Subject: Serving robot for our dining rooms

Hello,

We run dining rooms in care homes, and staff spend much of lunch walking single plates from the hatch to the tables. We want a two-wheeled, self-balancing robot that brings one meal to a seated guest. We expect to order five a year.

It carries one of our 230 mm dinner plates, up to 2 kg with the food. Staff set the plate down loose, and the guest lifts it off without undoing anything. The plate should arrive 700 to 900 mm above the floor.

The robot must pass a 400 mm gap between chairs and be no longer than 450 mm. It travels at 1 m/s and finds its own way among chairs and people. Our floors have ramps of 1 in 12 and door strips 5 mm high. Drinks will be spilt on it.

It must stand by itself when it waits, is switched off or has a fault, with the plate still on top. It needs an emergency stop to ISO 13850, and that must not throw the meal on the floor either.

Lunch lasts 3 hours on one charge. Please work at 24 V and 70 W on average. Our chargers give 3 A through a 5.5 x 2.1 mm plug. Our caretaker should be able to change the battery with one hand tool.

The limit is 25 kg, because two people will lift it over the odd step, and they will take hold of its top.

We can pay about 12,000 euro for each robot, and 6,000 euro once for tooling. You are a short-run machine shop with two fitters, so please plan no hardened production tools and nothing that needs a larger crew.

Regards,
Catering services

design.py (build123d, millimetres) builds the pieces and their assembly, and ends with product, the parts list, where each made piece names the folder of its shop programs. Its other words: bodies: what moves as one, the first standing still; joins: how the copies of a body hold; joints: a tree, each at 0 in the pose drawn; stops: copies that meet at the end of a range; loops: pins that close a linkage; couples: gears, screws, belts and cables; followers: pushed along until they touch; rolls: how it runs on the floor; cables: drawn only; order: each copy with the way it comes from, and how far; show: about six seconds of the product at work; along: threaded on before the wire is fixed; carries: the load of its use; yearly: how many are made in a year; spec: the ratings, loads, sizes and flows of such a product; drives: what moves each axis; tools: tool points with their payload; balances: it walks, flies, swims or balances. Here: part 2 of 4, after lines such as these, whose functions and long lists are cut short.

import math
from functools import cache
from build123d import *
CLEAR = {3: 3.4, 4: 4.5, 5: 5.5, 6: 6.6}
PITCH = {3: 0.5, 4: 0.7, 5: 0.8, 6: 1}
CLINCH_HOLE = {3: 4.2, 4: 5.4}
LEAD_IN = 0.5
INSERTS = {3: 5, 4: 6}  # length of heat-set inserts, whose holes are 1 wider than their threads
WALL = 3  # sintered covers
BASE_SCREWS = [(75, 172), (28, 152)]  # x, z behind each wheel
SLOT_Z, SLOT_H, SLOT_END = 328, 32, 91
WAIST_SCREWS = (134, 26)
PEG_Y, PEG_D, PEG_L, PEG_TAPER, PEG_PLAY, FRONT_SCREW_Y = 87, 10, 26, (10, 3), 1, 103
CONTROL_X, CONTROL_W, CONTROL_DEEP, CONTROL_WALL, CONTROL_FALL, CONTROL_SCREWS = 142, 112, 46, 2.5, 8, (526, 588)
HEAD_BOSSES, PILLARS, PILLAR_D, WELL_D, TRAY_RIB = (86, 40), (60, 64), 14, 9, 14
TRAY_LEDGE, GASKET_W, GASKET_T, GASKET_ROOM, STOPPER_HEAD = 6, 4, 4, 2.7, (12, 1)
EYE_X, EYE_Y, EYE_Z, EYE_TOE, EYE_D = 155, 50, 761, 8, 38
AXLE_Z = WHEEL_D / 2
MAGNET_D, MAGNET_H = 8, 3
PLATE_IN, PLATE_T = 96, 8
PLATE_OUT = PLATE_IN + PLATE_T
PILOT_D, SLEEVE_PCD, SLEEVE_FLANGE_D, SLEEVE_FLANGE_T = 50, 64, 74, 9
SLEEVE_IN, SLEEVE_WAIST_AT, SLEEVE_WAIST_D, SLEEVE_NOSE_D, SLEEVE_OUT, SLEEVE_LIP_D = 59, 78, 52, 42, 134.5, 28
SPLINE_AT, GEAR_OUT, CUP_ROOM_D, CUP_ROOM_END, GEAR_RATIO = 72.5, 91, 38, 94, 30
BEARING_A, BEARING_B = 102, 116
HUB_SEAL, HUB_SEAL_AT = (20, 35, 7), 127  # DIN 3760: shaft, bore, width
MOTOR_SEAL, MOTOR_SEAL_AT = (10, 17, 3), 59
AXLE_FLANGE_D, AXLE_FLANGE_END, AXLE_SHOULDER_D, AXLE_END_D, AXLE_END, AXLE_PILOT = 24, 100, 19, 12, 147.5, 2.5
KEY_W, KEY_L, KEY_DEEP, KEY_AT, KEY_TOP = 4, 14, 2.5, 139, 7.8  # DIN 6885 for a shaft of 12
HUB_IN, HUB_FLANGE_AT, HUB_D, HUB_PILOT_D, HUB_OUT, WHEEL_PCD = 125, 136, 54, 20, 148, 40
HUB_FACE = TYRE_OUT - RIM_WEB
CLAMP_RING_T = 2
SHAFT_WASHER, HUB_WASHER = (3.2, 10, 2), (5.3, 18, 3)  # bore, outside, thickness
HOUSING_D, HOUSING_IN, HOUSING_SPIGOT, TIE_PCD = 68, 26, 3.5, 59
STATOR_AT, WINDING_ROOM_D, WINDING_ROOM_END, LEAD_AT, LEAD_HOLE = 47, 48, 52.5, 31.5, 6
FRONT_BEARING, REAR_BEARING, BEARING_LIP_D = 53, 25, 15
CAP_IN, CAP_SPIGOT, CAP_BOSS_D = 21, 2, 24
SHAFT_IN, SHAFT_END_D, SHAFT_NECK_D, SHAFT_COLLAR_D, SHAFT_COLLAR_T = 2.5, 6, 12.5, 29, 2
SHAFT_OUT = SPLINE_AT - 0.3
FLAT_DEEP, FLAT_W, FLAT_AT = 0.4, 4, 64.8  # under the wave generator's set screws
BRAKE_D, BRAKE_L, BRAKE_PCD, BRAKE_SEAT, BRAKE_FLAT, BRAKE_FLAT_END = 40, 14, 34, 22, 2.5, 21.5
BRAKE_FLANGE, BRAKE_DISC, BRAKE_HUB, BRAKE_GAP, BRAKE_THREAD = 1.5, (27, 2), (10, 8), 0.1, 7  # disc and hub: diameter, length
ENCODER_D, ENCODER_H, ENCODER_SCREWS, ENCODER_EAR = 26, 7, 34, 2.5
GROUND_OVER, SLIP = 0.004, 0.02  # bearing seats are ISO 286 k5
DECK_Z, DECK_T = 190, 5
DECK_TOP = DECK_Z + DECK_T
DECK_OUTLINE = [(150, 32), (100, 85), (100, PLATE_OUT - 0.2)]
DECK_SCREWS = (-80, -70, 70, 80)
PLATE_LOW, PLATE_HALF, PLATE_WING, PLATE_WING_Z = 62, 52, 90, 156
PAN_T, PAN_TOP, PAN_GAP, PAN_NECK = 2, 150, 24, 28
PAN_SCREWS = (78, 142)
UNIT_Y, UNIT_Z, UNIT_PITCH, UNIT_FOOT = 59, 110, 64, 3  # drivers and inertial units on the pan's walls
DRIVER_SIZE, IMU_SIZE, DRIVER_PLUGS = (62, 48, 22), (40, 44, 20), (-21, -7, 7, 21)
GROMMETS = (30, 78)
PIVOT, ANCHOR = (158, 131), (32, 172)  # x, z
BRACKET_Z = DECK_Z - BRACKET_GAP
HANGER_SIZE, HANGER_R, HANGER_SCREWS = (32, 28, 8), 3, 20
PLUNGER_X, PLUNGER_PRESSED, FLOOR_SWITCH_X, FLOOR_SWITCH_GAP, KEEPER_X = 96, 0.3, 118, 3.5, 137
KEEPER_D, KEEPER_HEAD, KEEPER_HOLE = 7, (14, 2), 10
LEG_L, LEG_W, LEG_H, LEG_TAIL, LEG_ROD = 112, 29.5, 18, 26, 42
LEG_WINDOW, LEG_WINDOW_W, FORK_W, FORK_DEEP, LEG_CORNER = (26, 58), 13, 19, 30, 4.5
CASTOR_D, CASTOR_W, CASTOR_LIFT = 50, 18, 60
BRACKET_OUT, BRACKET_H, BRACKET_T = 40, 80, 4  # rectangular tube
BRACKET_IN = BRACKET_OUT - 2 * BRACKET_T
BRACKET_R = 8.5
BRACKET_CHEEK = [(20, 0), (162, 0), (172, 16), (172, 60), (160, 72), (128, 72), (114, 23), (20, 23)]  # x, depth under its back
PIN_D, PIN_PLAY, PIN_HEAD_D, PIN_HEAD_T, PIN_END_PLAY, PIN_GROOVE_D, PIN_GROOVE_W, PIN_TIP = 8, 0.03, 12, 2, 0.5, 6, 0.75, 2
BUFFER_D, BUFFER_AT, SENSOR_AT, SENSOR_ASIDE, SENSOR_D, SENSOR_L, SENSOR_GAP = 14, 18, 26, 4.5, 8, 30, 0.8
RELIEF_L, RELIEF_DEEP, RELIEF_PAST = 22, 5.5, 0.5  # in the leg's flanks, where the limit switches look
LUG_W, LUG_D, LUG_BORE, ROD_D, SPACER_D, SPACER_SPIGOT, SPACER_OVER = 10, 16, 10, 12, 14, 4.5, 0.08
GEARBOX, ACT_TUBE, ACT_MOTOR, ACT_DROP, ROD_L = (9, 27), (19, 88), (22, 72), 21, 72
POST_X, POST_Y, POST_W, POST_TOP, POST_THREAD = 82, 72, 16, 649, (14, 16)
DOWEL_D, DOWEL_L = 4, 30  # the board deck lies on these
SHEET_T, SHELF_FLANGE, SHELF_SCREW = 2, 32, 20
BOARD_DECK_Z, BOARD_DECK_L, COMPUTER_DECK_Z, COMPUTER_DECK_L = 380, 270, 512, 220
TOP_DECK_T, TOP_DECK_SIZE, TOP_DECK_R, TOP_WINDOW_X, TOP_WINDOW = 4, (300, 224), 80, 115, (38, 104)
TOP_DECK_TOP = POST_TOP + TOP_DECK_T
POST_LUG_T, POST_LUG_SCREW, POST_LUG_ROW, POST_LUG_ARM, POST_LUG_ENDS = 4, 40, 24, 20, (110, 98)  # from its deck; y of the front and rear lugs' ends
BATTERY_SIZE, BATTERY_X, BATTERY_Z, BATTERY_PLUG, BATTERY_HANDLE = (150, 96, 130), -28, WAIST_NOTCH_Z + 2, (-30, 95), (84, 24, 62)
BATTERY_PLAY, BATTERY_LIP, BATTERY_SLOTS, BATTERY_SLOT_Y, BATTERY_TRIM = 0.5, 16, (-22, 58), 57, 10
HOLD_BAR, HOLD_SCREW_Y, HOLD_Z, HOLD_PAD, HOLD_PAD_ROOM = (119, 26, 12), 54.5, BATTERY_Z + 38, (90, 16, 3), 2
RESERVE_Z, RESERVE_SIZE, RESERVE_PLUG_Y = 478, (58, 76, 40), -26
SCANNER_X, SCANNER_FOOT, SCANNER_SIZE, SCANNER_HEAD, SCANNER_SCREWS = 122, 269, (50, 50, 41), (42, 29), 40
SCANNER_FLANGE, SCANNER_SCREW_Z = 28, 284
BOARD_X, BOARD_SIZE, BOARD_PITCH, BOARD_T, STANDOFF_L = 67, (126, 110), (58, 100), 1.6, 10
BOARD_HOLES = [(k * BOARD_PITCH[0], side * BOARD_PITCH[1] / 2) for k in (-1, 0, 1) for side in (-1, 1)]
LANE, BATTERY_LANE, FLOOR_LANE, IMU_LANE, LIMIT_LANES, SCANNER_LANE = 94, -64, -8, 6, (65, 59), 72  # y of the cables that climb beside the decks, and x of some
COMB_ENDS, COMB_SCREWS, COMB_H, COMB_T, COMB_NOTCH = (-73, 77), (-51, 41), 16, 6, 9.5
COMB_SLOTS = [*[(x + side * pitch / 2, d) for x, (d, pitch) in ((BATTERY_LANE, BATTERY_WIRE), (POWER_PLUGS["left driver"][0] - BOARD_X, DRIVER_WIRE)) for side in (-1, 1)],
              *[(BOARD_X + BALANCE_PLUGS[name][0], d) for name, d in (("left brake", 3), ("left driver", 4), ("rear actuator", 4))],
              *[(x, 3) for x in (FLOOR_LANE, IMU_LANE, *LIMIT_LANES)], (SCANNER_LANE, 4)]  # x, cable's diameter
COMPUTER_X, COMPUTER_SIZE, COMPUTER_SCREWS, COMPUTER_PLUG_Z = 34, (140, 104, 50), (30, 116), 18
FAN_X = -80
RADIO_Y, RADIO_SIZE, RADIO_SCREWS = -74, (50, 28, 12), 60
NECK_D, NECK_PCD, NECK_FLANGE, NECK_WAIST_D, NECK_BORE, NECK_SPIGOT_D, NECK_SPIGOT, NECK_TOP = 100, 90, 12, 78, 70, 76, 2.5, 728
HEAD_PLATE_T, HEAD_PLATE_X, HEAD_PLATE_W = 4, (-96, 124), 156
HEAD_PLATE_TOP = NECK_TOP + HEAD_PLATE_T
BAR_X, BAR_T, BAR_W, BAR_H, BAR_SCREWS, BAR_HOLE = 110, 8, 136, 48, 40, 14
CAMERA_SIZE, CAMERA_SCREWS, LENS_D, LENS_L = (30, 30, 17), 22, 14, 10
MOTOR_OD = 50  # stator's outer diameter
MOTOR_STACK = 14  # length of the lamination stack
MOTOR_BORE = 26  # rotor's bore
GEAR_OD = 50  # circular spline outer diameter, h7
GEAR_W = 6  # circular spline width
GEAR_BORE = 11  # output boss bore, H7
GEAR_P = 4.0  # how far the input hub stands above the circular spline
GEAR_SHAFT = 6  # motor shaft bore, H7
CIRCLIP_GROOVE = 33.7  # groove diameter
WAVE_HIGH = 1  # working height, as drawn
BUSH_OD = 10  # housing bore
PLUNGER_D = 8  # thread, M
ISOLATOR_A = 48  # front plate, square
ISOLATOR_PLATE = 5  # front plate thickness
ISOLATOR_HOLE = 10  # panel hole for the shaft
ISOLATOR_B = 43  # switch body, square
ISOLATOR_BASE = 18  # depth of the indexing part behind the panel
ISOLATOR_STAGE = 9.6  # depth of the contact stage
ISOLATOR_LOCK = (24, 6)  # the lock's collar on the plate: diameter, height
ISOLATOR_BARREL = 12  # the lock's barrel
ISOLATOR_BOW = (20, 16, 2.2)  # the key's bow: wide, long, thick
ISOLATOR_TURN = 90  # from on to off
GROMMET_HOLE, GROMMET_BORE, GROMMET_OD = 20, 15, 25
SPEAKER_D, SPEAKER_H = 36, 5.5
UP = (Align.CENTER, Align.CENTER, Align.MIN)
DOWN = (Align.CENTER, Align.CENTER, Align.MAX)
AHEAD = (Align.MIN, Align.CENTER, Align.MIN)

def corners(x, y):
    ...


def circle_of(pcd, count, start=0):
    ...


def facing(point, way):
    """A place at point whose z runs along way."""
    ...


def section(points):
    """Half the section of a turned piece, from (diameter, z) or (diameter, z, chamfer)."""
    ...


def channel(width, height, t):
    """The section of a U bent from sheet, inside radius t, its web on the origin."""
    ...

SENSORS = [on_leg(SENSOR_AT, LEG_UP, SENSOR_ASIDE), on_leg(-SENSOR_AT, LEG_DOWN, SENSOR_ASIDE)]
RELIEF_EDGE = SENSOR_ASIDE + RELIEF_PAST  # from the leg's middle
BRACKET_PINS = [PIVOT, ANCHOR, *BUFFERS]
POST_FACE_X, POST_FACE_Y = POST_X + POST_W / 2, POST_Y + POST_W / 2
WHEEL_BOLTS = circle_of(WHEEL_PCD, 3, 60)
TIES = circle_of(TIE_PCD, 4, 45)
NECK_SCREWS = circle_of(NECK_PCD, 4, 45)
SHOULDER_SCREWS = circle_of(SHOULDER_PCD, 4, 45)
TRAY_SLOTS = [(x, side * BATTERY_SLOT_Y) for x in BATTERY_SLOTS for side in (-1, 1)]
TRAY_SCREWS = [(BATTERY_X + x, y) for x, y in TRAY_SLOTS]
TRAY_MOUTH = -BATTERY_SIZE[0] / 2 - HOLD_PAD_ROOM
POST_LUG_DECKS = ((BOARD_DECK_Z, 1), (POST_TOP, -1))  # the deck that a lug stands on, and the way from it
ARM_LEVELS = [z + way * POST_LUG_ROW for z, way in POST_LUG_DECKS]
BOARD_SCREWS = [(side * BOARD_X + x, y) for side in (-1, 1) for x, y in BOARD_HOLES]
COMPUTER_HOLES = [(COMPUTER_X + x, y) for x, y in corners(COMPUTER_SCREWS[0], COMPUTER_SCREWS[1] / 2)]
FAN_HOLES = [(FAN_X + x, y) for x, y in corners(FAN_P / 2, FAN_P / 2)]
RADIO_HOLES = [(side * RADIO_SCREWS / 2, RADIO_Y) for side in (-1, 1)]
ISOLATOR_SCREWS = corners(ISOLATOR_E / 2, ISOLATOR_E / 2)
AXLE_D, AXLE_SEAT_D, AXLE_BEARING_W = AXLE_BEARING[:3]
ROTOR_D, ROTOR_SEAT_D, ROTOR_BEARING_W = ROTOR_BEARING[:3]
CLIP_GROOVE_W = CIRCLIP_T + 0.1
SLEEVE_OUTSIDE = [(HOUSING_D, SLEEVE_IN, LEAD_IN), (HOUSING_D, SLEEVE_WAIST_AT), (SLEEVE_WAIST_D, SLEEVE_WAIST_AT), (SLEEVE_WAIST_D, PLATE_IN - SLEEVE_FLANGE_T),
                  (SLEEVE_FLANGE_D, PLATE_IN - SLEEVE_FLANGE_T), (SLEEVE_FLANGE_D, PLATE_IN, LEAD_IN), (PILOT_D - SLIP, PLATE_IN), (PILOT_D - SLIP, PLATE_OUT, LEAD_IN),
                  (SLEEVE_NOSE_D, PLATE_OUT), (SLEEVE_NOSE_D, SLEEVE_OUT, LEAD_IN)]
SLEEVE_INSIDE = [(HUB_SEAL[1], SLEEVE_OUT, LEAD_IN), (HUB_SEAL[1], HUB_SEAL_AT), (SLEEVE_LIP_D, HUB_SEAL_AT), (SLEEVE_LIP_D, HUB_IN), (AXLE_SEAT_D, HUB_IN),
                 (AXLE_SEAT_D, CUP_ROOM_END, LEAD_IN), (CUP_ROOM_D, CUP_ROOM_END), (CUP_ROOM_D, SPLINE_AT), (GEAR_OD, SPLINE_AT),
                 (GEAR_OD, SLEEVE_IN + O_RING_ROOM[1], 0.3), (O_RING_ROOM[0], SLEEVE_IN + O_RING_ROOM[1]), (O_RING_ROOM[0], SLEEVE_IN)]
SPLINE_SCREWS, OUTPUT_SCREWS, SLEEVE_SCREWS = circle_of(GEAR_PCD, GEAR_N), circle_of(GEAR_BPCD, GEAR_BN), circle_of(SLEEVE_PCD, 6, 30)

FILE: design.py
SHORT_M3, BLIND_M3, BLIND_M4, BLIND_M5 = (6.3, 7.5), (7.8, 9), (10.2, 12), (13, 15)  # depth of thread and of its drilled hole


def blind_thread(d, depths):
    """A tapped blind hole under z = 0, with the rest of its drilled hole."""
    core = d - PITCH[d]
    with BuildPart(mode=Mode.PRIVATE) as hole:
        revolve(section([(0, 0), (d, 0), (d, -depths[0]), (core, -depths[0]), (core, -depths[1]), (0, -depths[1] - 0.3 * core)]), Axis.Z)
    return hole.part


def make_drive_sleeve():
    with BuildPart() as sleeve:
        revolve(section(SLEEVE_OUTSIDE + SLEEVE_INSIDE), Axis.Z)
        with Locations((0, 0, BEARING_A)):
            Cylinder(CIRCLIP_GROOVE / 2, CLIP_GROOVE_W, align=DOWN, mode=Mode.SUBTRACT)  # DIN 472 groove
        with Locations(*[(x, y, PLATE_IN) for x, y in SLEEVE_SCREWS]):
            Cylinder(2, SLEEVE_FLANGE_T, align=DOWN, mode=Mode.SUBTRACT)
        with Locations(*[facing((x, y, SLEEVE_IN), (0, 0, -1)) for x, y in TIES]):
            add(blind_thread(4, BLIND_M4), mode=Mode.SUBTRACT)
        with Locations(*[facing((x, y, SPLINE_AT), (0, 0, -1)) for x, y in SPLINE_SCREWS]):
            add(blind_thread(3, BLIND_M3), mode=Mode.SUBTRACT)
    return sleeve.part


AXLE_SECTION = [(0, GEAR_OUT - AXLE_PILOT), (GEAR_BORE - SLIP, GEAR_OUT - AXLE_PILOT, LEAD_IN), (GEAR_BORE - SLIP, GEAR_OUT), (AXLE_FLANGE_D, GEAR_OUT, LEAD_IN),
                (AXLE_FLANGE_D, AXLE_FLANGE_END, LEAD_IN), (AXLE_SHOULDER_D, AXLE_FLANGE_END), (AXLE_SHOULDER_D, BEARING_A), (AXLE_D + GROUND_OVER, BEARING_A),
                (AXLE_D + GROUND_OVER, HUB_IN - 0.5, LEAD_IN), (AXLE_END_D - SLIP, HUB_IN - 0.5), (AXLE_END_D - SLIP, AXLE_END, LEAD_IN), (0, AXLE_END)]


def make_axle():
    with BuildPart() as axle:
        revolve(section(AXLE_SECTION), Axis.Z)
        with BuildSketch(Plane.YZ.offset(AXLE_END_D / 2 - KEY_DEEP)):
            with Locations((0, KEY_AT)):
                SlotOverall(KEY_L, KEY_W, rotation=90)
        extrude(amount=KEY_W, mode=Mode.SUBTRACT)
        with Locations((0, 0, AXLE_END)):
            add(blind_thread(5, BLIND_M5), mode=Mode.SUBTRACT)
        with Locations(*[facing((x, y, GEAR_OUT), (0, 0, -1)) for x, y in OUTPUT_SCREWS]):
            add(blind_thread(3, SHORT_M3), mode=Mode.SUBTRACT)
    return axle.part


HUB_SECTION = [(AXLE_END_D, HUB_IN, LEAD_IN), (HUB_SEAL[0], HUB_IN, 1), (HUB_SEAL[0], HUB_FLANGE_AT), (HUB_D, HUB_FLANGE_AT, LEAD_IN), (HUB_D, HUB_FACE, LEAD_IN),
               (HUB_PILOT_D - SLIP, HUB_FACE), (HUB_PILOT_D - SLIP, HUB_OUT, LEAD_IN), (AXLE_END_D, HUB_OUT)]


def make_wheel_hub():
    with BuildPart() as hub:
        revolve(section(HUB_SECTION), Axis.Z)
        Box(KEY_TOP, KEY_W, HUB_OUT, align=AHEAD, mode=Mode.SUBTRACT)
        with Locations(*[(x, y, HUB_FACE) for x, y in WHEEL_BOLTS]):
            Hole(3, HUB_FACE - HUB_FLANGE_AT)
    return hub.part


def make_tube(bore, d, length):
    with BuildPart() as tube:
        Cylinder(d / 2, length, align=UP)
        Hole(bore / 2)
    return tube.part


SPACER_L = BEARING_B - BEARING_A - AXLE_BEARING_W
INNER_SPACER = (AXLE_D + 0.2, AXLE_SHOULDER_D, SPACER_L)
OUTER_SPACER = (SLEEVE_LIP_D, AXLE_SEAT_D - 0.2, SPACER_L)


def make_inner_spacer():
    return make_tube(*INNER_SPACER)


def make_outer_spacer():
    return make_tube(*OUTER_SPACER)


def make_shaft_washer():
    return make_tube(*SHAFT_WASHER)


def make_hub_washer():
    return make_tube(*HUB_WASHER)


def make_clamp_ring():
    with BuildPart() as ring:
        with BuildSketch():
            Circle(AXLE_FLANGE_D / 2)
            Circle(GEAR_BORE / 2 - 0.5, mode=Mode.SUBTRACT)
            with Locations(*OUTPUT_SCREWS):
                Circle(CLEAR[3] / 2, mode=Mode.SUBTRACT)
        extrude(amount=CLAMP_RING_T)
    return ring.part


STATOR_BORE = MOTOR_OD + 0.05
HOUSING_OUT = SLEEVE_IN + HOUSING_SPIGOT
HOUSING_OUTSIDE = [(HOUSING_D, HOUSING_IN, LEAD_IN), (HOUSING_D, SLEEVE_IN, LEAD_IN), (GEAR_OD - SLIP, SLEEVE_IN), (GEAR_OD - SLIP, HOUSING_OUT, LEAD_IN)]
HOUSING_INSIDE = [(MOTOR_SEAL[1], HOUSING_OUT, LEAD_IN), (MOTOR_SEAL[1], MOTOR_SEAL_AT), (BEARING_LIP_D, MOTOR_SEAL_AT),
                  (BEARING_LIP_D, FRONT_BEARING + ROTOR_BEARING_W), (ROTOR_SEAT_D + SLIP, FRONT_BEARING + ROTOR_BEARING_W),
                  (ROTOR_SEAT_D + SLIP, WINDING_ROOM_END, LEAD_IN), (WINDING_ROOM_D, WINDING_ROOM_END), (WINDING_ROOM_D, STATOR_AT), (STATOR_BORE, STATOR_AT), (STATOR_BORE, HOUSING_IN, LEAD_IN)]


def make_motor_housing():
    with BuildPart() as housing:
        revolve(section(HOUSING_OUTSIDE + HOUSING_INSIDE), Axis.Z)
        with Locations(*TIES):
            Hole(CLEAR[4] / 2)
        with Locations(facing((0, 0, LEAD_AT), (0, 1, 0))):
            Cylinder(LEAD_HOLE / 2, HOUSING_D, align=UP, mode=Mode.SUBTRACT)  # the phase leads are potted in it
    return housing.part


CAP_INNER, CAP_OUT = HOUSING_IN + CAP_SPIGOT, REAR_BEARING + ROTOR_BEARING_W
END_CAP_OUTSIDE = [(HOUSING_D, CAP_IN, LEAD_IN), (HOUSING_D, HOUSING_IN), (STATOR_BORE - SLIP, HOUSING_IN), (STATOR_BORE - SLIP, CAP_INNER, LEAD_IN),
                   (CAP_BOSS_D, CAP_INNER), (CAP_BOSS_D, CAP_OUT)]
END_CAP_INSIDE = [(ROTOR_SEAT_D + SLIP, CAP_OUT, LEAD_IN), (ROTOR_SEAT_D + SLIP, REAR_BEARING - WAVE_HIGH), (BEARING_LIP_D, REAR_BEARING - WAVE_HIGH), (BEARING_LIP_D, BRAKE_SEAT),
                  (BRAKE_D + 0.05, BRAKE_SEAT), (BRAKE_D + 0.05, CAP_IN, 0.3)]
BRAKE_SCREWS, ENCODER_HOLES, BRAKE_BACK = circle_of(BRAKE_PCD, 3, 30), circle_of(ENCODER_SCREWS, 2), BRAKE_SEAT - BRAKE_L


def make_motor_end_cap():
    with BuildPart() as cap:
        revolve(section(END_CAP_OUTSIDE + END_CAP_INSIDE), Axis.Z)
        with Locations(*TIES):
            Hole(CLEAR[4] / 2)
        with Locations(*BRAKE_SCREWS):
            Hole(1.5)
    return cap.part


ROTOR_FROM, ROTOR_TO, GENERATOR_AT = STATOR_AT - MOTOR_STACK - 2, STATOR_AT + 2, SPLINE_AT - GEAR_W - GEAR_P
SET_SCREW_WAYS, FLAT_R = ((1, 0), (0, 1)), GEAR_SHAFT / 2 - FLAT_DEEP
SHAFT_SECTION = [(0, SHAFT_IN), (SHAFT_END_D, SHAFT_IN, LEAD_IN), (SHAFT_END_D, REAR_BEARING - 1), (ROTOR_D + GROUND_OVER, REAR_BEARING - 1, LEAD_IN),
                 (ROTOR_D + GROUND_OVER, REAR_BEARING + ROTOR_BEARING_W), (SHAFT_NECK_D, REAR_BEARING + ROTOR_BEARING_W), (SHAFT_NECK_D, ROTOR_FROM),
                 (MOTOR_BORE - 0.03, ROTOR_FROM, LEAD_IN), (MOTOR_BORE - 0.03, ROTOR_TO), (SHAFT_COLLAR_D, ROTOR_TO), (SHAFT_COLLAR_D, ROTOR_TO + SHAFT_COLLAR_T),
                 (SHAFT_NECK_D, ROTOR_TO + SHAFT_COLLAR_T), (SHAFT_NECK_D, FRONT_BEARING), (ROTOR_D + GROUND_OVER, FRONT_BEARING),
                 (ROTOR_D + GROUND_OVER, GENERATOR_AT, LEAD_IN), (GEAR_SHAFT - SLIP, GENERATOR_AT), (GEAR_SHAFT - SLIP, SHAFT_OUT, 0.3), (0, SHAFT_OUT)]


def make_motor_shaft():
    with BuildPart() as shaft:
        revolve(section(SHAFT_SECTION), Axis.Z)
        with Locations((0, 0, SHAFT_OUT)):
            add(blind_thread(3, BLIND_M3), mode=Mode.SUBTRACT)
        with Locations(*[facing((x * FLAT_R, y * FLAT_R, FLAT_AT), (x, y, 0)) for x, y in SET_SCREW_WAYS]):
            Box(FLAT_W, FLAT_W, 1, align=UP, mode=Mode.SUBTRACT)
        with Locations((0, BRAKE_FLAT, 0)):  # the flat that drives the brake's disc
            Box(SHAFT_END_D, 1, BRAKE_FLAT_END, align=(Align.CENTER, Align.MIN, Align.MIN), mode=Mode.SUBTRACT)
    return shaft.part


# ======== Chassis and supports

PLATE_TAPS = [(side * x, z - AXLE_Z) for side in (-1, 1) for x, z in BASE_SCREWS]
PLATE_EDGE_TAPS = ([((x, DECK_Z - AXLE_Z, PLATE_T / 2), (0, 1, 0)) for x in DECK_SCREWS]
                   + [((side * PLATE_HALF, z - AXLE_Z, PLATE_T / 2), (side, 0, 0)) for side in (-1, 1) for z in PAN_SCREWS])


def side_plate_outline():
    half = [(PLATE_HALF, PLATE_LOW), (PLATE_HALF, PLATE_WING_Z), (PLATE_WING, PLATE_WING_Z), (PLATE_WING, DECK_Z)]
    with BuildSketch(mode=Mode.PRIVATE) as outline:
        Polygon(*[(x, z - AXLE_Z) for x, z in half], *[(-x, z - AXLE_Z) for x, z in half[::-1]], align=None)
        fillet(outline.vertices(), 6.5)
    return outline.sketch


def make_side_plate():
    with BuildPart() as plate:
        extrude(side_plate_outline(), amount=PLATE_T)
        Hole(PILOT_D / 2)
        chamfer(plate.edges(Select.LAST).filter_by(GeomType.CIRCLE).sort_by(Axis.Z)[0], LEAD_IN)
        with Locations(*SLEEVE_SCREWS):
            Hole(CLEAR[4] / 2)
        with Locations(*PLATE_TAPS):
            Hole(2)
        with Locations(*[facing(*tap) for tap in PLATE_EDGE_TAPS]):
            add(blind_thread(4, BLIND_M4), mode=Mode.SUBTRACT)
    return plate.part


DECK_TAPS = corners(*WAIST_SCREWS) + TRAY_SCREWS
DECK_HOLES = [(x, side * (PLATE_IN + PLATE_T / 2)) for side in (-1, 1) for x in DECK_SCREWS]
HANGER_IN = BRACKET_OUT / 2 + PIN_END_PLAY / 2
HANGER_OUT = HANGER_IN + HANGER_SIZE[2]
HANGER_HOLES = [(end * (ANCHOR[0] + x), end * y) for end in (1, -1) for x, y in corners(HANGER_SCREWS / 2, (HANGER_IN + HANGER_OUT) / 2)]
KEEPER_HOLES, PLUNGER_TAPS, FLOOR_SWITCH_TAPS = ([(x, 0), (-x, 0)] for x in (KEEPER_X, PLUNGER_X, FLOOR_SWITCH_X))


def make_base_deck():
    half = [(x, -y) for x, y in DECK_OUTLINE[::-1]] + DECK_OUTLINE
    with BuildPart() as deck:
        with BuildSketch() as outline:
            Polygon(*half, *[(-x, -y) for x, y in half], align=None)
            fillet(outline.vertices(), 6)
        extrude(amount=DECK_T)
        for places, d in ((DECK_TAPS, 4), (DECK_HOLES + HANGER_HOLES, CLEAR[4]), (corners(POST_X, POST_Y), CLEAR[5]), (corners(*GROMMETS), GROMMET_HOLE),
                          (KEEPER_HOLES, KEEPER_HOLE), (PLUNGER_TAPS, PLUNGER_D), (FLOOR_SWITCH_TAPS, SENSOR_D)):
            with Locations(*places):
                Hole(d / 2)
    return deck.part


PAN_Z = PLATE_LOW - PAN_T
UNIT_HOLES = (UNIT_Z - UNIT_PITCH / 2, UNIT_Z + UNIT_PITCH / 2)


def make_chassis_pan():
    with BuildPart() as pan:
        with BuildSketch(Plane.XZ):
            add(channel(2 * PLATE_HALF, PAN_TOP - PAN_Z, PAN_T))
        extrude(amount=PLATE_OUT - 0.2, both=True)
        with BuildSketch():  # the legs fold into these gaps
            with GridLocations(2 * PAN_NECK + 60, 0, 2, 1):
                RectangleRounded(60, 2 * PAN_GAP, 6)
        extrude(amount=PAN_TOP, mode=Mode.SUBTRACT)
        with BuildSketch(Plane.YZ):
            with Locations(*[(side * (PLATE_IN + PLATE_T / 2), z - PAN_Z) for side in (-1, 1) for z in PAN_SCREWS]):
                Circle(CLEAR[4] / 2)
            with Locations(*[(side * UNIT_Y, z - PAN_Z) for side in (-1, 1) for z in UNIT_HOLES]):
                Circle(CLINCH_HOLE[4] / 2)
        extrude(amount=2 * PLATE_HALF, both=True, mode=Mode.SUBTRACT)
    return pan.part


def bracket_outline():
    with BuildSketch(mode=Mode.PRIVATE) as outline:
        Polygon(*[(x, -depth) for x, depth in BRACKET_CHEEK[::-1]], align=None)
        fillet(outline.vertices().filter_by(lambda v: v.Y < -1), BRACKET_R)
    return outline.sketch


def make_support_bracket():
    """Both cheeks are one piece of tube, reamed through in one setting. Its origin lies on its back."""
    with BuildPart() as bracket:
        with BuildSketch(Plane.XZ):
            add(bracket_outline())
        extrude(amount=BRACKET_OUT / 2, both=True)
        with Locations((0, 0, -BRACKET_T)):
            Box(400, BRACKET_IN, BRACKET_H, align=DOWN, mode=Mode.SUBTRACT)
        with Locations(*[facing((x, BRACKET_OUT / 2, z - BRACKET_Z), (0, 1, 0)) for x, z in BRACKET_PINS]):
            CounterSinkHole(PIN_D / 2, PIN_D / 2 + LEAD_IN, BRACKET_OUT, 90)
        with Locations(*[facing((x, -BRACKET_OUT / 2, z - BRACKET_Z), (0, -1, 0)) for x, z in SENSORS]):
            Hole(SENSOR_D / 2, BRACKET_T)
        with Locations((KEEPER_X, 0)):
            Hole(2, BRACKET_T)
    return bracket.part


HANGER_TOP = DECK_Z - ANCHOR[1]
HANGER_TAPS = [(side * HANGER_SCREWS / 2, HANGER_TOP, HANGER_SIZE[2] / 2) for side in (-1, 1)]


def hanger_outline():
    with BuildSketch(mode=Mode.PRIVATE) as outline:
        with Locations((0, HANGER_TOP)):
            RectangleRounded(*HANGER_SIZE[:2], HANGER_R, align=(Align.CENTER, Align.MAX))
    return outline.sketch


def make_support_hanger():
    """Two of them carry a support's anchor pin under the deck. Its origin lies on that pin."""
    with BuildPart() as hanger:
        extrude(hanger_outline(), amount=HANGER_SIZE[2])
        with Locations(facing((0, 0, 0), (0, 0, -1))):
            CounterSinkHole(PIN_D / 2, PIN_D / 2 + LEAD_IN, HANGER_SIZE[2], 90)
        with Locations(*[facing(tap, (0, 1, 0)) for tap in HANGER_TAPS]):
            add(blind_thread(4, BLIND_M4), mode=Mode.SUBTRACT)
    return hanger.part


KEEPER_L = DECK_TOP - BRACKET_Z
KEEPER_SECTION = [(CLEAR[4], 0), (KEEPER_D, 0, 0.3), (KEEPER_D, KEEPER_L), (KEEPER_HEAD[0], KEEPER_L), (KEEPER_HEAD[0], KEEPER_L + KEEPER_HEAD[1]), (CLEAR[4], KEEPER_L + KEEPER_HEAD[1])]


def make_support_keeper():
    """Screwed to a bracket through a wide hole in the deck: the support hangs by its head."""
    with BuildPart() as keeper:
        revolve(section(KEEPER_SECTION), Axis.Z)
    return keeper.part


def make_support_leg():
    with BuildPart() as leg:
        with BuildSketch(Plane.XZ):
            with Locations(((LEG_L - LEG_TAIL) / 2, 0)):
                SlotCenterToCenter(LEG_L + LEG_TAIL, LEG_H)
            Circle(BUSH_OD / 2, mode=Mode.SUBTRACT)
            with Locations((LEG_ROD, 0), (LEG_L, 0)):
                Circle(PIN_D / 2, mode=Mode.SUBTRACT)
        extrude(amount=LEG_W / 2, both=True)
        with BuildSketch():
            with Locations((sum(LEG_WINDOW) / 2, 0)):
                RectangleRounded(LEG_WINDOW[1] - LEG_WINDOW[0], LEG_WINDOW_W, LEG_CORNER)
            with Locations((LEG_L, 0)):
                RectangleRounded(2 * FORK_DEEP, FORK_W, LEG_CORNER)
        extrude(amount=LEG_H, both=True, mode=Mode.SUBTRACT)
        for side in (-1, 1):  # on both flanks, so that the leg fits either way up
            with BuildSketch(Plane((0, side * LEG_W / 2, 0), (1, 0, 0), (0, side, 0))):
                with Locations((-SENSOR_AT, -RELIEF_EDGE), (SENSOR_AT, -RELIEF_EDGE)):
                    RectangleRounded(RELIEF_L, LEG_H, LEG_CORNER, align=(Align.CENTER, Align.MAX))
            extrude(amount=-RELIEF_DEEP, mode=Mode.SUBTRACT)
    return leg.part


def make_pin(grip):
    """A headed pin with a groove for a DIN 6799 clip; its shank points to -z."""
    d, groove = PIN_D - PIN_PLAY, -grip - PIN_END_PLAY
    with BuildPart() as pin:
        revolve(section([(0, PIN_HEAD_T), (PIN_HEAD_D, PIN_HEAD_T), (PIN_HEAD_D, 0), (d, 0), (d, groove), (PIN_GROOVE_D, groove), (PIN_GROOVE_D, groove - PIN_GROOVE_W),
                         (d, groove - PIN_GROOVE_W), (d, groove - PIN_GROOVE_W - PIN_TIP, LEAD_IN), (0, groove - PIN_GROOVE_W - PIN_TIP)]), Axis.Z)
    return pin.part


def make_bracket_pin():
    return make_pin(BRACKET_OUT)


def make_hanger_pin():
    return make_pin(2 * HANGER_OUT)


def make_leg_pin():
    return make_pin(LEG_W)


SPACER_REACH = (BRACKET_IN - LUG_W - PIN_END_PLAY) / 2
SPACER_SECTION = [(PIN_D + 0.1, -SPACER_SPIGOT, 0.3), (LUG_BORE + SPACER_OVER, -SPACER_SPIGOT, 0.3), (LUG_BORE + SPACER_OVER, 0), (SPACER_D, 0),
                  (SPACER_D, SPACER_REACH, 1), (PIN_D + 0.1, SPACER_REACH, LEAD_IN)]


def make_anchor_spacer():
    """Pressed into the actuator's eye from each side, so that the three go between the cheeks as one."""
    with BuildPart() as spacer:
        revolve(section(SPACER_SECTION), Axis.Z)
    return spacer.part


def make_leg_buffer():
    return make_tube(PIN_D, BUFFER_D, BRACKET_IN - PIN_END_PLAY)


# ======== Frame

POST_L, DOWEL_Z = POST_TOP - DECK_TOP, BOARD_DECK_Z - SHEET_T - DOWEL_D / 2
SHEET_LEVELS, SHELF_LEVELS = (SCANNER_SCREW_Z, SLOT_Z, RESERVE_Z), [z - SHELF_SCREW for z in (BOARD_DECK_Z, COMPUTER_DECK_Z)]
POST_LUG_LEVELS = [z + way * POST_LUG_SCREW for z, way in POST_LUG_DECKS]
POST_TAPS = ([((POST_W / 2, 0, z - DECK_TOP), (1, 0, 0)) for z in sorted((*SHEET_LEVELS, *POST_LUG_LEVELS, *ARM_LEVELS, *CONTROL_SCREWS))]
             + [((0, POST_W / 2, z - DECK_TOP), (0, 1, 0)) for z in SHELF_LEVELS])


def make_frame_post():
    """All four are drilled alike in one jig, so that their holes set the height of all that they carry."""
    with BuildPart() as post:
        Box(POST_W, POST_W, POST_L, align=UP)
        with Locations(facing((0, 0, 0), (0, 0, -1)), (0, 0, POST_L)):
            add(blind_thread(5, POST_THREAD), mode=Mode.SUBTRACT)
        with Locations(*[facing(*tap) for tap in POST_TAPS]):
            Hole(2, POST_W)
        with Locations(facing((POST_W / 2, 0, DOWEL_Z - DECK_TOP), (1, 0, 0))):
            Hole(DOWEL_D / 2, POST_W)
    return post.part


def make_shelf(length, holes, flange_nuts=()):
    """A deck that slides down over the four posts; it is bent, and drawn, with its flanges up."""
    with BuildPart() as shelf:
        with BuildSketch(Plane.YZ):
            add(channel(2 * POST_FACE_Y, SHELF_FLANGE, SHEET_T))
        extrude(amount=length / 2, both=True)
        with Locations(*corners(POST_X, POST_FACE_Y)):
            Box(POST_W + 1, 2 * POST_W + 1, 2 * SHEET_T + 1, align=UP, mode=Mode.SUBTRACT)
        with BuildSketch(Plane.XZ):
            with Locations((POST_X, SHELF_SCREW), (-POST_X, SHELF_SCREW)):
                Circle(CLEAR[4] / 2 + 0.25)
            for x in flange_nuts:
                with Locations((x, SHELF_SCREW)):
                    Circle(CLINCH_HOLE[4] / 2)
        extrude(amount=2 * POST_FACE_Y, both=True, mode=Mode.SUBTRACT)
        for places, d in holes:
            with Locations(*[(x, y, SHEET_T) for x, y in places]):
                Hole(d / 2, SHEET_T)
    return shelf.part


def make_board_deck():
    return make_shelf(BOARD_DECK_L, [(BOARD_SCREWS, CLINCH_HOLE[3]), ([(-BOARD_X, 0), (BOARD_X, 0)], 60)], COMB_SCREWS)


def make_cable_comb():
    """Takes the climbing cables' weight and pull off the boards' plugs: each is pushed through a narrow mouth into a hole of its own size."""
    back, length = POST_FACE_Y + SHEET_T, COMB_ENDS[1] - COMB_ENDS[0]
    with BuildPart() as comb:
        with BuildSketch(Plane.XY.offset(-COMB_T / 2)):
            with Locations((COMB_ENDS[0], back)):
                Rectangle(length, LANE + 6 - back, align=(Align.MIN, Align.MIN))
            for x, d in COMB_SLOTS:
                with Locations((x, LANE)):
                    Circle(d / 2, mode=Mode.SUBTRACT)
                    Rectangle(0.8 * d, 10, align=(Align.CENTER, Align.MIN), mode=Mode.SUBTRACT)
            with Locations(*[(x, LANE) for x in COMB_SCREWS]):
                Rectangle(COMB_NOTCH, 30, mode=Mode.SUBTRACT)
        extrude(amount=COMB_T)
        with BuildSketch(Plane.XZ.offset(-back)):
            with Locations((sum(COMB_ENDS) / 2, 0)):
                RectangleRounded(length, COMB_H, 3)
            with Locations(*[(x, 0) for x in COMB_SCREWS]):
                Circle(CLEAR[4] / 2 + 0.25, mode=Mode.SUBTRACT)
        extrude(amount=-WALL)
    return comb.part


def make_computer_deck():
    return make_shelf(COMPUTER_DECK_L, [(COMPUTER_HOLES + FAN_HOLES, CLINCH_HOLE[4]), ([(FAN_X, 0)], 44), ([(COMPUTER_X, 0)], 70)])


TOP_DECK_TAPS = SHOULDER_SCREWS + RADIO_HOLES


def make_top_deck():
    with BuildPart() as deck:
        with BuildSketch():
            RectangleRounded(*TOP_DECK_SIZE, TOP_DECK_R)
            with GridLocations(2 * TOP_WINDOW_X, 0, 2, 1):
                RectangleRounded(*TOP_WINDOW, 10, mode=Mode.SUBTRACT)
        extrude(amount=TOP_DECK_T)
        for places, d in (([(0, 0)], NECK_SPIGOT_D + 0.3), (NECK_SCREWS, CLEAR[4]), (corners(POST_X, POST_Y), CLEAR[5]), (TOP_DECK_TAPS, 4)):
            with Locations(*places):
                Hole(d / 2)
    return deck.part


def make_post_lug(end, screw_y):
    """Stands on a deck, which sets it square, and takes one peg and one screw of a shell frame. Its origin lies on the middle of the post."""
    half, low, high = POST_W / 2, POST_LUG_ROW - POST_LUG_ARM / 2, POST_LUG_ROW + POST_LUG_ARM / 2
    with BuildPart() as lug:
        with BuildSketch() as outline:
            Polygon((-half, 0), (half, 0), (half, low), (end - POST_Y, low), (end - POST_Y, high), (half, high), (half, POST_LUG_SCREW + half), (-half, POST_LUG_SCREW + half), align=None)
            fillet(outline.vertices(), 3)
        extrude(amount=POST_LUG_T)
        for place, d in (((0, POST_LUG_SCREW), CLEAR[4] + 0.5), ((PEG_Y - POST_Y, POST_LUG_ROW), PEG_D + PEG_PLAY), ((screw_y - POST_Y, POST_LUG_ROW), CLEAR[5])):
            with Locations(place):
                Hole(d / 2)
    return lug.part


def make_front_lug():
    return make_post_lug(POST_LUG_ENDS[0], FRONT_SCREW_Y)


def make_rear_lug():
    return make_post_lug(POST_LUG_ENDS[1], POST_Y)

def make_battery_tray():
    """A raised cage, level with the notch in the waist band: the pack slides straight in from behind, under two lips."""
    length, width, height = BATTERY_SIZE[0] + HOLD_PAD_ROOM, BATTERY_SIZE[1] + 2 * BATTERY_PLAY, BATTERY_SIZE[2] + BATTERY_PLAY
    floor = BATTERY_Z - DECK_TOP
    with BuildPart() as tray:
        with Locations((TRAY_MOUTH, 0)):
            Box(length + WALL, width + 2 * WALL, floor + height + WALL, align=AHEAD)
            Box(length, width, floor - WALL, align=AHEAD, mode=Mode.SUBTRACT)
        with BuildSketch(Plane.YZ.offset(TRAY_MOUTH)):  # bosses for the bar's M4 inserts
            with Locations((0, HOLD_Z - DECK_TOP)):
                RectangleRounded(HOLD_BAR[0], HOLD_BAR[1], 2)
        extrude(amount=12)
        with Locations(*[facing((TRAY_MOUTH, side * HOLD_SCREW_Y, HOLD_Z - DECK_TOP), (-1, 0, 0)) for side in (-1, 1)]):
            Hole(2.5, INSERTS[4] + 1.5)
        with Locations((TRAY_MOUTH, 0, floor)):
            Box(length, width, height, align=AHEAD, mode=Mode.SUBTRACT)
        with BuildSketch(Plane.YZ.offset(TRAY_MOUTH)):  # lead-in
            with Locations((0, floor + height / 2)):
                Rectangle(width + WALL, height + WALL)
        extrude(amount=WALL / 2, taper=45, mode=Mode.SUBTRACT)
        with BuildSketch(Plane.XY.offset(floor - WALL)):
            RectangleRounded(length - 40, width - 2 * BATTERY_LIP, 10)
        extrude(amount=height + 2 * WALL, mode=Mode.SUBTRACT)
        for plane, across_window in ((Plane.XZ, length - 44), (Plane.YZ, width - 30)):
            with BuildSketch(plane):
                with Locations((0, floor + height / 2)):
                    RectangleRounded(across_window, height - 36, 12)
            extrude(amount=length, both=plane == Plane.XZ, mode=Mode.SUBTRACT)
        with BuildSketch():  # feet, slotted to trim the balance
            with Locations(*TRAY_SLOTS):
                RectangleRounded(BATTERY_TRIM + 14, 14, 2)
                SlotCenterToCenter(BATTERY_TRIM, CLEAR[4], mode=Mode.SUBTRACT)
        extrude(amount=WALL)
    return tray.part


def make_battery_bar():
    with BuildPart() as bar:
        with BuildSketch(Plane.XZ):
            add(channel(HOLD_BAR[1] - 2 * SHEET_T, HOLD_BAR[2], SHEET_T))
        extrude(amount=HOLD_BAR[0] / 2, both=True)
        with GridLocations(0, 2 * HOLD_SCREW_Y, 1, 2):
            Hole(CLEAR[4] / 2)
    return bar.part


def make_battery_pad():
    """Foam, drawn free; the bar squeezes it by a third."""
    with BuildPart() as pad:
        with BuildSketch():
            RectangleRounded(HOLD_PAD[1], HOLD_PAD[0], 3)
        extrude(amount=HOLD_PAD[2])
    return pad.part


SCANNER_HOLES = circle_of(SCANNER_SCREWS * math.sqrt(2), 2, 45)


def make_scanner_bracket():
    """Its origin lies under the scanner's middle."""
    back, nose = POST_FACE_X - SCANNER_X, SCANNER_SIZE[0] / 2 + 3
    with BuildPart() as bracket:
        with BuildSketch(Plane.XZ):
            with Locations((back + SHEET_T + 50, 0)):
                add(channel(100, SCANNER_FLANGE, SHEET_T))
        extrude(amount=POST_FACE_Y, both=True)
        with BuildSketch() as plan:
            Polygon((back, -POST_FACE_Y), (back + 16, -POST_FACE_Y), (nose, -nose), (nose, nose), (back + 16, POST_FACE_Y), (back, POST_FACE_Y), align=None)
            fillet(plan.vertices().filter_by(lambda v: v.X > back + 1), 6)
            with Locations(*SCANNER_HOLES):
                Circle(CLEAR[3] / 2, mode=Mode.SUBTRACT)
        extrude(amount=SCANNER_FLANGE, mode=Mode.INTERSECT)
        with BuildSketch(Plane.YZ.offset(back)):
            with Locations(*[(side * POST_Y, SCANNER_SCREW_Z - SCANNER_FOOT + SHEET_T) for side in (-1, 1)]):
                Circle(CLEAR[4] / 2)
        extrude(amount=SHEET_T, mode=Mode.SUBTRACT)
    return bracket.part


NECK_L = NECK_TOP - TOP_DECK_TOP
NECK_END = [(NECK_BORE, -NECK_SPIGOT, LEAD_IN), (NECK_SPIGOT_D, -NECK_SPIGOT, LEAD_IN), (NECK_SPIGOT_D, 0), (NECK_D, 0, LEAD_IN), (NECK_D, NECK_FLANGE), (NECK_WAIST_D, NECK_FLANGE)]


def make_neck_tube():
    with BuildPart() as neck:
        revolve(section(NECK_END + [(d, NECK_L - z, *edge) for d, z, *edge in NECK_END[::-1]]), Axis.Z)
        with Locations(*NECK_SCREWS):
            Hole(2)
    return neck.part


BAR_HOLES = [(BAR_X + BAR_T / 2, side * BAR_SCREWS / 2) for side in (-1, 1)]


def make_head_plate():
    with BuildPart() as plate:
        with BuildSketch():
            with Locations((sum(HEAD_PLATE_X) / 2, 0)):
                RectangleRounded(HEAD_PLATE_X[1] - HEAD_PLATE_X[0], HEAD_PLATE_W, 45)
        extrude(amount=HEAD_PLATE_T)
        for places, d in (([(0, 0)], NECK_SPIGOT_D + 0.3), (NECK_SCREWS + BAR_HOLES, CLEAR[4]), (corners(*HEAD_BOSSES), CLEAR[3]), (corners(*PILLARS), 4)):
            with Locations(*places):
                Hole(d / 2)
    return plate.part


CAMERAS = [(side * EYE_Y, EYE_Z - HEAD_PLATE_TOP) for side in (-1, 1)]
CAMERA_HOLES = [(x + side * CAMERA_SCREWS / 2, y) for x, y in CAMERAS for side in (-1, 1)]


def make_camera_bar():
    with BuildPart() as bar:
        with BuildSketch():
            RectangleRounded(BAR_W, BAR_H, 4, align=(Align.CENTER, Align.MIN))
            with Locations(*CAMERAS):
                Circle(BAR_HOLE / 2, mode=Mode.SUBTRACT)
            with Locations(*CAMERA_HOLES):
                Circle(CLEAR[3] / 2, mode=Mode.SUBTRACT)
        extrude(amount=BAR_T)
        with Locations(*[facing((side * BAR_SCREWS / 2, 0, BAR_T / 2), (0, -1, 0)) for side in (-1, 1)]):
            add(blind_thread(4, BLIND_M4), mode=Mode.SUBTRACT)
    return bar.part


def make_board():
    with BuildPart() as board:
        with BuildSketch():
            Rectangle(*BOARD_SIZE)
            with Locations(*BOARD_HOLES):
                Circle(1.6, mode=Mode.SUBTRACT)
        extrude(amount=BOARD_T)
    return board.part


def make_power_board():
    return make_board()


def make_balance_board():
    return make_board()


# ======== Bought units

def make_brake_body():
    """Flange, armature and coil: springs close it, and 24 V opens it. Its flange lies on z = 0, and the encoder goes on its back."""
    room = BRAKE_DISC[1] + 2 * BRAKE_GAP
    with BuildPart() as body:
        Cylinder(BRAKE_D / 2, BRAKE_L, align=UP)
        with BuildSketch(Plane.XY.offset(BRAKE_FLANGE)):
            Circle(BRAKE_D / 2)
            with Locations(*BRAKE_SCREWS):
                Circle(2.5, mode=Mode.SUBTRACT)  # spacer sleeves
        extrude(amount=room, mode=Mode.SUBTRACT)
        Hole(BRAKE_HUB[0] / 2 + 1)
        with Locations(*BRAKE_SCREWS):
            Hole(1.6)
        with Locations(*[(x, y, BRAKE_L) for x, y in ENCODER_HOLES]):
            Hole(1.5, BRAKE_THREAD)
    return body.part


def make_brake_disc():
    with BuildPart() as disc:
        with Locations((0, 0, BRAKE_FLANGE + BRAKE_GAP)):
            Cylinder(BRAKE_DISC[0] / 2, BRAKE_DISC[1], align=UP)
            Cylinder(BRAKE_HUB[0] / 2, BRAKE_HUB[1], align=UP)
        with BuildSketch():
            Circle((SHAFT_END_D + 0.03) / 2)
            with Locations((0, BRAKE_FLAT + SLIP)):
                Rectangle(SHAFT_END_D, 1, align=(Align.CENTER, Align.MIN), mode=Mode.SUBTRACT)
        extrude(amount=BRAKE_L, mode=Mode.SUBTRACT)
    return disc.part


def make_encoder_case():
    with BuildPart() as case:
        Cylinder(ENCODER_D / 2, ENCODER_H, align=UP)
        with BuildSketch():
            SlotCenterToCenter(ENCODER_SCREWS, 8)
        extrude(amount=ENCODER_EAR)
        with Locations((0, 0, 1)):
            Cylinder(ENCODER_D / 2 - 1.5, ENCODER_H - 2, align=UP, mode=Mode.SUBTRACT)
        Cylinder(SHAFT_END_D / 2 + 1, 1, align=UP, mode=Mode.SUBTRACT)
        with Locations(*ENCODER_HOLES):
            Hole(1.6)
    return case.part


def make_encoder_disc():
    with BuildPart() as disc:
        bore = SHAFT_END_D + 0.03  # bonded on the shaft
        revolve(section([(bore, 1.5), (21, 1.5), (21, 2.5), (10, 2.5), (10, 5.5), (bore, 5.5)]), Axis.Z)
    return disc.part


def make_actuator_case():
    """The anchor pin is its origin, and the rod leaves along x."""
    with BuildPart() as case:
        with BuildSketch(Plane.YZ.offset(GEARBOX[0])):
            with Locations((0, -ACT_DROP / 2)):
                SlotCenterToCenter(ACT_DROP, ACT_MOTOR[0], rotation=90)
        extrude(amount=GEARBOX[1] - GEARBOX[0])
        with Locations(facing((GEARBOX[1], 0, 0), (1, 0, 0))):
            Cylinder(ACT_TUBE[0] / 2, ACT_TUBE[1] - GEARBOX[1], align=UP)
            Cylinder(ROD_D / 2 + 0.05, ACT_TUBE[1], align=UP, mode=Mode.SUBTRACT)
        with Locations(facing((GEARBOX[1], 0, -ACT_DROP), (1, 0, 0))):
            Cylinder(ACT_MOTOR[0] / 2 - 0.25, ACT_MOTOR[1] - GEARBOX[1], align=UP)
        with BuildSketch(Plane.XZ):
            Circle(LUG_D / 2)
            Rectangle(GEARBOX[0] + 1, LUG_D, align=(Align.MIN, Align.CENTER))
            Circle(LUG_BORE / 2, mode=Mode.SUBTRACT)
        extrude(amount=LUG_W / 2, both=True)
    return case.part


def make_actuator_rod():
    with BuildPart() as rod:
        with Locations(facing((-PIN_D / 2 - 1, 0, 0), (-1, 0, 0))):
            Cylinder(ROD_D / 2, ROD_L - PIN_D / 2 - 1, align=UP)
        with Locations(facing((0, 0, 0), (0, 1, 0))):
            Cylinder(LUG_D / 2 - 1, LEG_WINDOW_W - PIN_END_PLAY)
            Cylinder(PIN_D / 2 + 0.02, LEG_W, mode=Mode.SUBTRACT)
    return rod.part


def make_support_wheel():
    with BuildPart() as wheel:
        half = [(PIN_D + 0.1, CASTOR_W / 2), (16, CASTOR_W / 2), (18, 4), (36, 4), (38, CASTOR_W / 2 - 0.5), (CASTOR_D, CASTOR_W / 2 - 0.5, 2.5)]
        revolve(section(half + [(d, -z, *edge) for d, z, *edge in half[::-1]]), Axis.Z)
    return wheel.part


def make_limit_switch():
    with BuildPart() as switch:
        Cylinder(SENSOR_D / 2, SENSOR_L, align=UP)
    return switch.part


def make_flanged_unit(size, foot_w):
    """A closed box on a foot with two holes."""
    with BuildPart() as unit:
        with BuildSketch():
            RectangleRounded(foot_w, UNIT_PITCH + 12, 3)
            with GridLocations(0, UNIT_PITCH, 1, 2):
                Circle(CLEAR[4] / 2, mode=Mode.SUBTRACT)
        extrude(amount=UNIT_FOOT)
        with BuildSketch():
            RectangleRounded(*size[:2], 2)
        extrude(amount=size[2])
    return unit.part


PLUG = (10, 8, 4)  # a keyed plug in its socket: wide, deep, standing out
UNIT_PLUG_OUT = 14.5


def make_servo_driver():
    with BuildPart() as driver:
        add(make_flanged_unit(DRIVER_SIZE, DRIVER_SIZE[0]))
        with Locations(*[(x, DRIVER_SIZE[1] / 2 + PLUG[2] / 2, UNIT_PLUG_OUT) for x in DRIVER_PLUGS]):
            Box(PLUG[0], PLUG[2], PLUG[1])
        with Locations((0, 0, DRIVER_SIZE[2])):
            with GridLocations(6, 0, 9, 1):
                Box(3, DRIVER_SIZE[1], 3, align=DOWN, mode=Mode.SUBTRACT)  # cooling fins
    return driver.part


def make_inertial_unit():
    with BuildPart() as unit:
        add(make_flanged_unit(IMU_SIZE, IMU_SIZE[0] - 10))
        with Locations((10, IMU_SIZE[1] / 2 + PLUG[2] / 2, UNIT_PLUG_OUT)):
            Box(PLUG[0], PLUG[2], PLUG[1])
    return unit.part


def make_battery():
    with BuildPart() as battery:
        Box(*BATTERY_SIZE, align=UP)
        fillet(battery.edges(), 3)
        with Locations((-(BATTERY_SIZE[0] + PLUG[2]) / 2, *BATTERY_PLUG)):
            Box(PLUG[2], PLUG[1], 16)  # XT60
        with BuildSketch(Plane.XY.offset(BATTERY_HANDLE[2])):
            with Locations((-BATTERY_SIZE[0] / 2, 0)):
                RectangleRounded(2 * BATTERY_HANDLE[1], BATTERY_HANDLE[0], 10)
                RectangleRounded(2 * BATTERY_HANDLE[1] - 8, BATTERY_HANDLE[0] - 8, 6, mode=Mode.SUBTRACT)
        extrude(amount=8, both=True)
    return battery.part


def make_reserve_battery():
    with BuildPart() as pack:
        with BuildSketch():
            RectangleRounded(*RESERVE_SIZE[:2], 4)
        extrude(amount=RESERVE_SIZE[2])
        with BuildSketch():
            SlotCenterToCenter(2 * POST_Y, 16, rotation=90)
            with GridLocations(0, 2 * POST_Y, 1, 2):
                Circle(CLEAR[4] / 2, mode=Mode.SUBTRACT)
        extrude(amount=SHEET_T)
        with Locations((0, RESERVE_PLUG_Y)):
            Box(PLUG[1], PLUG[0], PLUG[2], align=DOWN)
    return pack.part


def make_scanner():
    with BuildPart() as scanner:
        Box(*SCANNER_SIZE, align=UP)
        fillet(scanner.edges().filter_by(Axis.Z), 4)
        with Locations((0, 0, SCANNER_SIZE[2])):
            Cone(SCANNER_HEAD[0] / 2, SCANNER_HEAD[0] / 2 - 2, SCANNER_HEAD[1], align=UP)
        with Locations((0, (SCANNER_SIZE[1] + PLUG[2]) / 2, 16)):
            Box(PLUG[0], PLUG[2], PLUG[1])
        with Locations(*SCANNER_HOLES):
            Cylinder(1.5, 8, align=UP, mode=Mode.SUBTRACT)
    return scanner.part


COMPUTER_PLUGS = (-44, -14, 16)


def make_computer():
    length, width, height = COMPUTER_SIZE
    with BuildPart() as computer:
        Box(*COMPUTER_SIZE, align=UP)
        fillet(computer.edges().filter_by(Axis.Z), 4)
        with Locations((0, 0, height)):
            with GridLocations(0, 8, 1, 12):
                Box(length, 4.5, 12, align=DOWN, mode=Mode.SUBTRACT)  # cooling fins
        with BuildSketch():
            Rectangle(2 * COMPUTER_SCREWS[0], COMPUTER_SCREWS[1] + 10)
            with GridLocations(2 * COMPUTER_SCREWS[0], COMPUTER_SCREWS[1], 2, 2):
                Circle(5)
                Circle(CLEAR[4] / 2, mode=Mode.SUBTRACT)
        extrude(amount=SHEET_T)
        with Locations(*[(x, side * (width + PLUG[2]) / 2, COMPUTER_PLUG_Z) for x in COMPUTER_PLUGS for side in (-1, 1)]):
            Box(PLUG[0], PLUG[2], PLUG[1])
        with Locations(*[((length + PLUG[2]) / 2, side * 15, COMPUTER_PLUG_Z) for side in (-1, 1)]):
            Box(PLUG[2], PLUG[0], PLUG[1])
    return computer.part


def make_radio():
    with BuildPart() as radio:
        Box(*RADIO_SIZE, align=UP)
        with BuildSketch():
            SlotCenterToCenter(RADIO_SCREWS, 10)
            with GridLocations(RADIO_SCREWS, 0, 2, 1):
                Circle(CLEAR[4] / 2, mode=Mode.SUBTRACT)
        extrude(amount=UNIT_FOOT)
        with Locations((0, 0, RADIO_SIZE[2])):
            Box(*PLUG, align=UP)
        with Locations((-16, 0, RADIO_SIZE[2])):
            Cylinder(4, 50, align=UP)  # aerial
    return radio.part


def make_camera():
    with BuildPart() as camera:
        Box(*CAMERA_SIZE, align=UP)
        fillet(camera.edges().filter_by(Axis.Z), 2)
        with Locations((0, 0, CAMERA_SIZE[2])):
            Cylinder(LENS_D / 2, LENS_L, align=UP)  # M12 x 0.5 lens
        Box(9, 5, BAR_T, align=DOWN)  # plug
        with GridLocations(CAMERA_SCREWS, 0, 2, 1):
            Cylinder(1.5, 6, align=UP, mode=Mode.SUBTRACT)
    return camera.part


def make_loudspeaker():
    with BuildPart() as speaker:
        revolve(section([(0, -2), (SPEAKER_D - 5, -0.5), (SPEAKER_D - 5, 0), (SPEAKER_D, 0), (SPEAKER_D, -1.5), (29, -3), (16, -3), (16, -SPEAKER_H), (0, -SPEAKER_H)]), Axis.Z)
    return speaker.part


def make_charging_socket():
    with BuildPart() as socket:
        revolve(section([(0, -13), (6.5, -13), (6.5, -8), (8, -8), (8, 0), (10, 0), (10, 2), (5.7, 2), (5.7, -7), (2, -7), (2, 0), (0, 0)]), Axis.Z)
    return socket.part


ISOLATOR_POLES, ISOLATOR_TERMINAL = ISOLATOR_B / 4, (ISOLATOR_B / 2 - 4.5, -WALL - ISOLATOR_BASE - ISOLATOR_STAGE / 2)


def make_isolator_plate():
    with BuildPart() as plate:
        with BuildSketch():
            RectangleRounded(ISOLATOR_A, ISOLATOR_A, 3)
        extrude(amount=ISOLATOR_PLATE)
        Cylinder(ISOLATOR_LOCK[0] / 2, ISOLATOR_PLATE + ISOLATOR_LOCK[1], align=UP)
        Hole(ISOLATOR_HOLE / 2 - 1)
        with Locations((0, 0, ISOLATOR_PLATE)):
            Cylinder(ISOLATOR_BARREL / 2 + 0.1, ISOLATOR_LOCK[1], align=UP, mode=Mode.SUBTRACT)
            with Locations(*ISOLATOR_SCREWS):
                Hole(CLEAR[4] / 2)
            with PolarLocations(ISOLATOR_LOCK[0] / 2 + 4, 2, 90, 2 * ISOLATOR_TURN):
                Box(4, 1, 0.8, mode=Mode.SUBTRACT)  # marks for on and off
    return plate.part


def make_isolator_body():
    with BuildPart() as body:
        with BuildSketch(Plane.XY.offset(-WALL)):
            RectangleRounded(ISOLATOR_B, ISOLATOR_B, 2)
        extrude(amount=-ISOLATOR_BASE - ISOLATOR_STAGE - 2)
        with Locations((0, 0, ISOLATOR_TERMINAL[1])):
            with GridLocations(ISOLATOR_B, 2 * ISOLATOR_POLES, 2, 2):
                Box(ISOLATOR_B - 2 * ISOLATOR_TERMINAL[0], 0.2 * ISOLATOR_B, ISOLATOR_STAGE - 2.6, mode=Mode.SUBTRACT)  # screw terminals
        with Locations((0, 0, -WALL)):
            Hole(ISOLATOR_HOLE / 2 - 2, 6)
            with Locations(*ISOLATOR_SCREWS):
                Hole(2, 12)
    return body.part


def make_isolator_key():
    """The lock's barrel with its key, at on. The key comes out at on and at off, so that no guest can turn it."""
    wide, long, thick = ISOLATOR_BOW
    with BuildPart() as key:
        with Locations((0, 0, ISOLATOR_PLATE + 0.1)):
            Cylinder(ISOLATOR_BARREL / 2, ISOLATOR_LOCK[1], align=UP)
            Cylinder(ISOLATOR_HOLE / 2 - 2.1, ISOLATOR_PLATE + WALL + 5, align=DOWN)
        with BuildSketch(Plane.YZ):
            with Locations((0, ISOLATOR_PLATE + ISOLATOR_LOCK[1])):
                Rectangle(0.6 * ISOLATOR_BARREL, 4)
                with Locations((0, 1 + long / 2)):
                    RectangleRounded(wide, long, 6)
        extrude(amount=thick / 2, both=True)
    return key.part


def make_well_plug():
    with BuildPart() as stopper:
        d, high = STOPPER_HEAD
        revolve(section([(0, -6), (WELL_D + 0.6, -6, 1), (WELL_D + 0.6, -high), (d, -high), (d, 0), (0, 0)]), Axis.Z)
    return stopper.part


def make_grommet():
    with BuildPart() as grommet:
        revolve(section([(GROMMET_BORE, -DECK_T - 2), (GROMMET_HOLE - 1, -DECK_T - 2), (GROMMET_HOLE + 1.2, -DECK_T), (GROMMET_HOLE, -DECK_T), (GROMMET_HOLE, 0),
                         (GROMMET_OD, 0), (GROMMET_OD, 2, 1), (GROMMET_BORE, 2)]), Axis.Z)
    return grommet.part


# ======== Standard parts

HEADS = {"ISO4762": {3: (5.5, 3), 4: (7, 4), 5: (8.5, 5), 6: (10, 6)}, "ISO7380": {4: (7.6, 2.2)}, "ISO10642": {4: (8.96, 2.48)}}


@cache
def make_screw(kind, d, length):
    head, high = HEADS[kind][d]
    shape = {"ISO4762": [(d, 0), (head, 0), (head, high, 0.3), (0, high)], "ISO7380": [(d, 0), (head, 0), (head, 0.4), (0.75 * head, 0.75 * high), (0.45 * head, high), (0, high)],
             "ISO10642": [(d, -high), (head, 0), (0, 0)]}[kind]
    with BuildPart() as screw:
        revolve(section([(0, -length), (d, -length), *shape]), Axis.Z)
        with BuildSketch(Plane.XY.offset(shape[-1][1])):
            RegularPolygon(0.36 * d, 6)
        extrude(amount=-high / 2, mode=Mode.SUBTRACT)
    return screw.part


def make_rod(d, length):
    with BuildPart() as rod:
        Cylinder(d / 2, length, align=DOWN)
    return rod.part


def make_dowel():
    with BuildPart() as dowel:
        revolve(section([(0, 0), (DOWEL_D, 0, 0.4), (DOWEL_D, DOWEL_L, 0.4), (0, DOWEL_L)]), Axis.Z)
    return dowel.part


def make_nut(d, flats, height):
    with BuildPart() as nut:
        with BuildSketch():
            RegularPolygon(flats / 2, 6, major_radius=False)
            Circle(d / 2, mode=Mode.SUBTRACT)
        extrude(amount=height)
    return nut.part


def make_clinch_nut():
    with BuildPart() as nut:
        revolve(section([(4, -0.9), (CLINCH_HOLE[4], -0.9), (CLINCH_HOLE[4], 0), (7.9, 0), (7.9, 2), (4, 2)]), Axis.Z)
    return nut.part


def make_insert(d):
    with BuildPart() as insert:
        Cylinder((d + 1) / 2, INSERTS[d], align=DOWN)
        Hole(d / 2)
    return insert.part


def make_magnet():
    with BuildPart() as magnet:
        Cylinder(MAGNET_D / 2, MAGNET_H, align=UP)
    return magnet.part
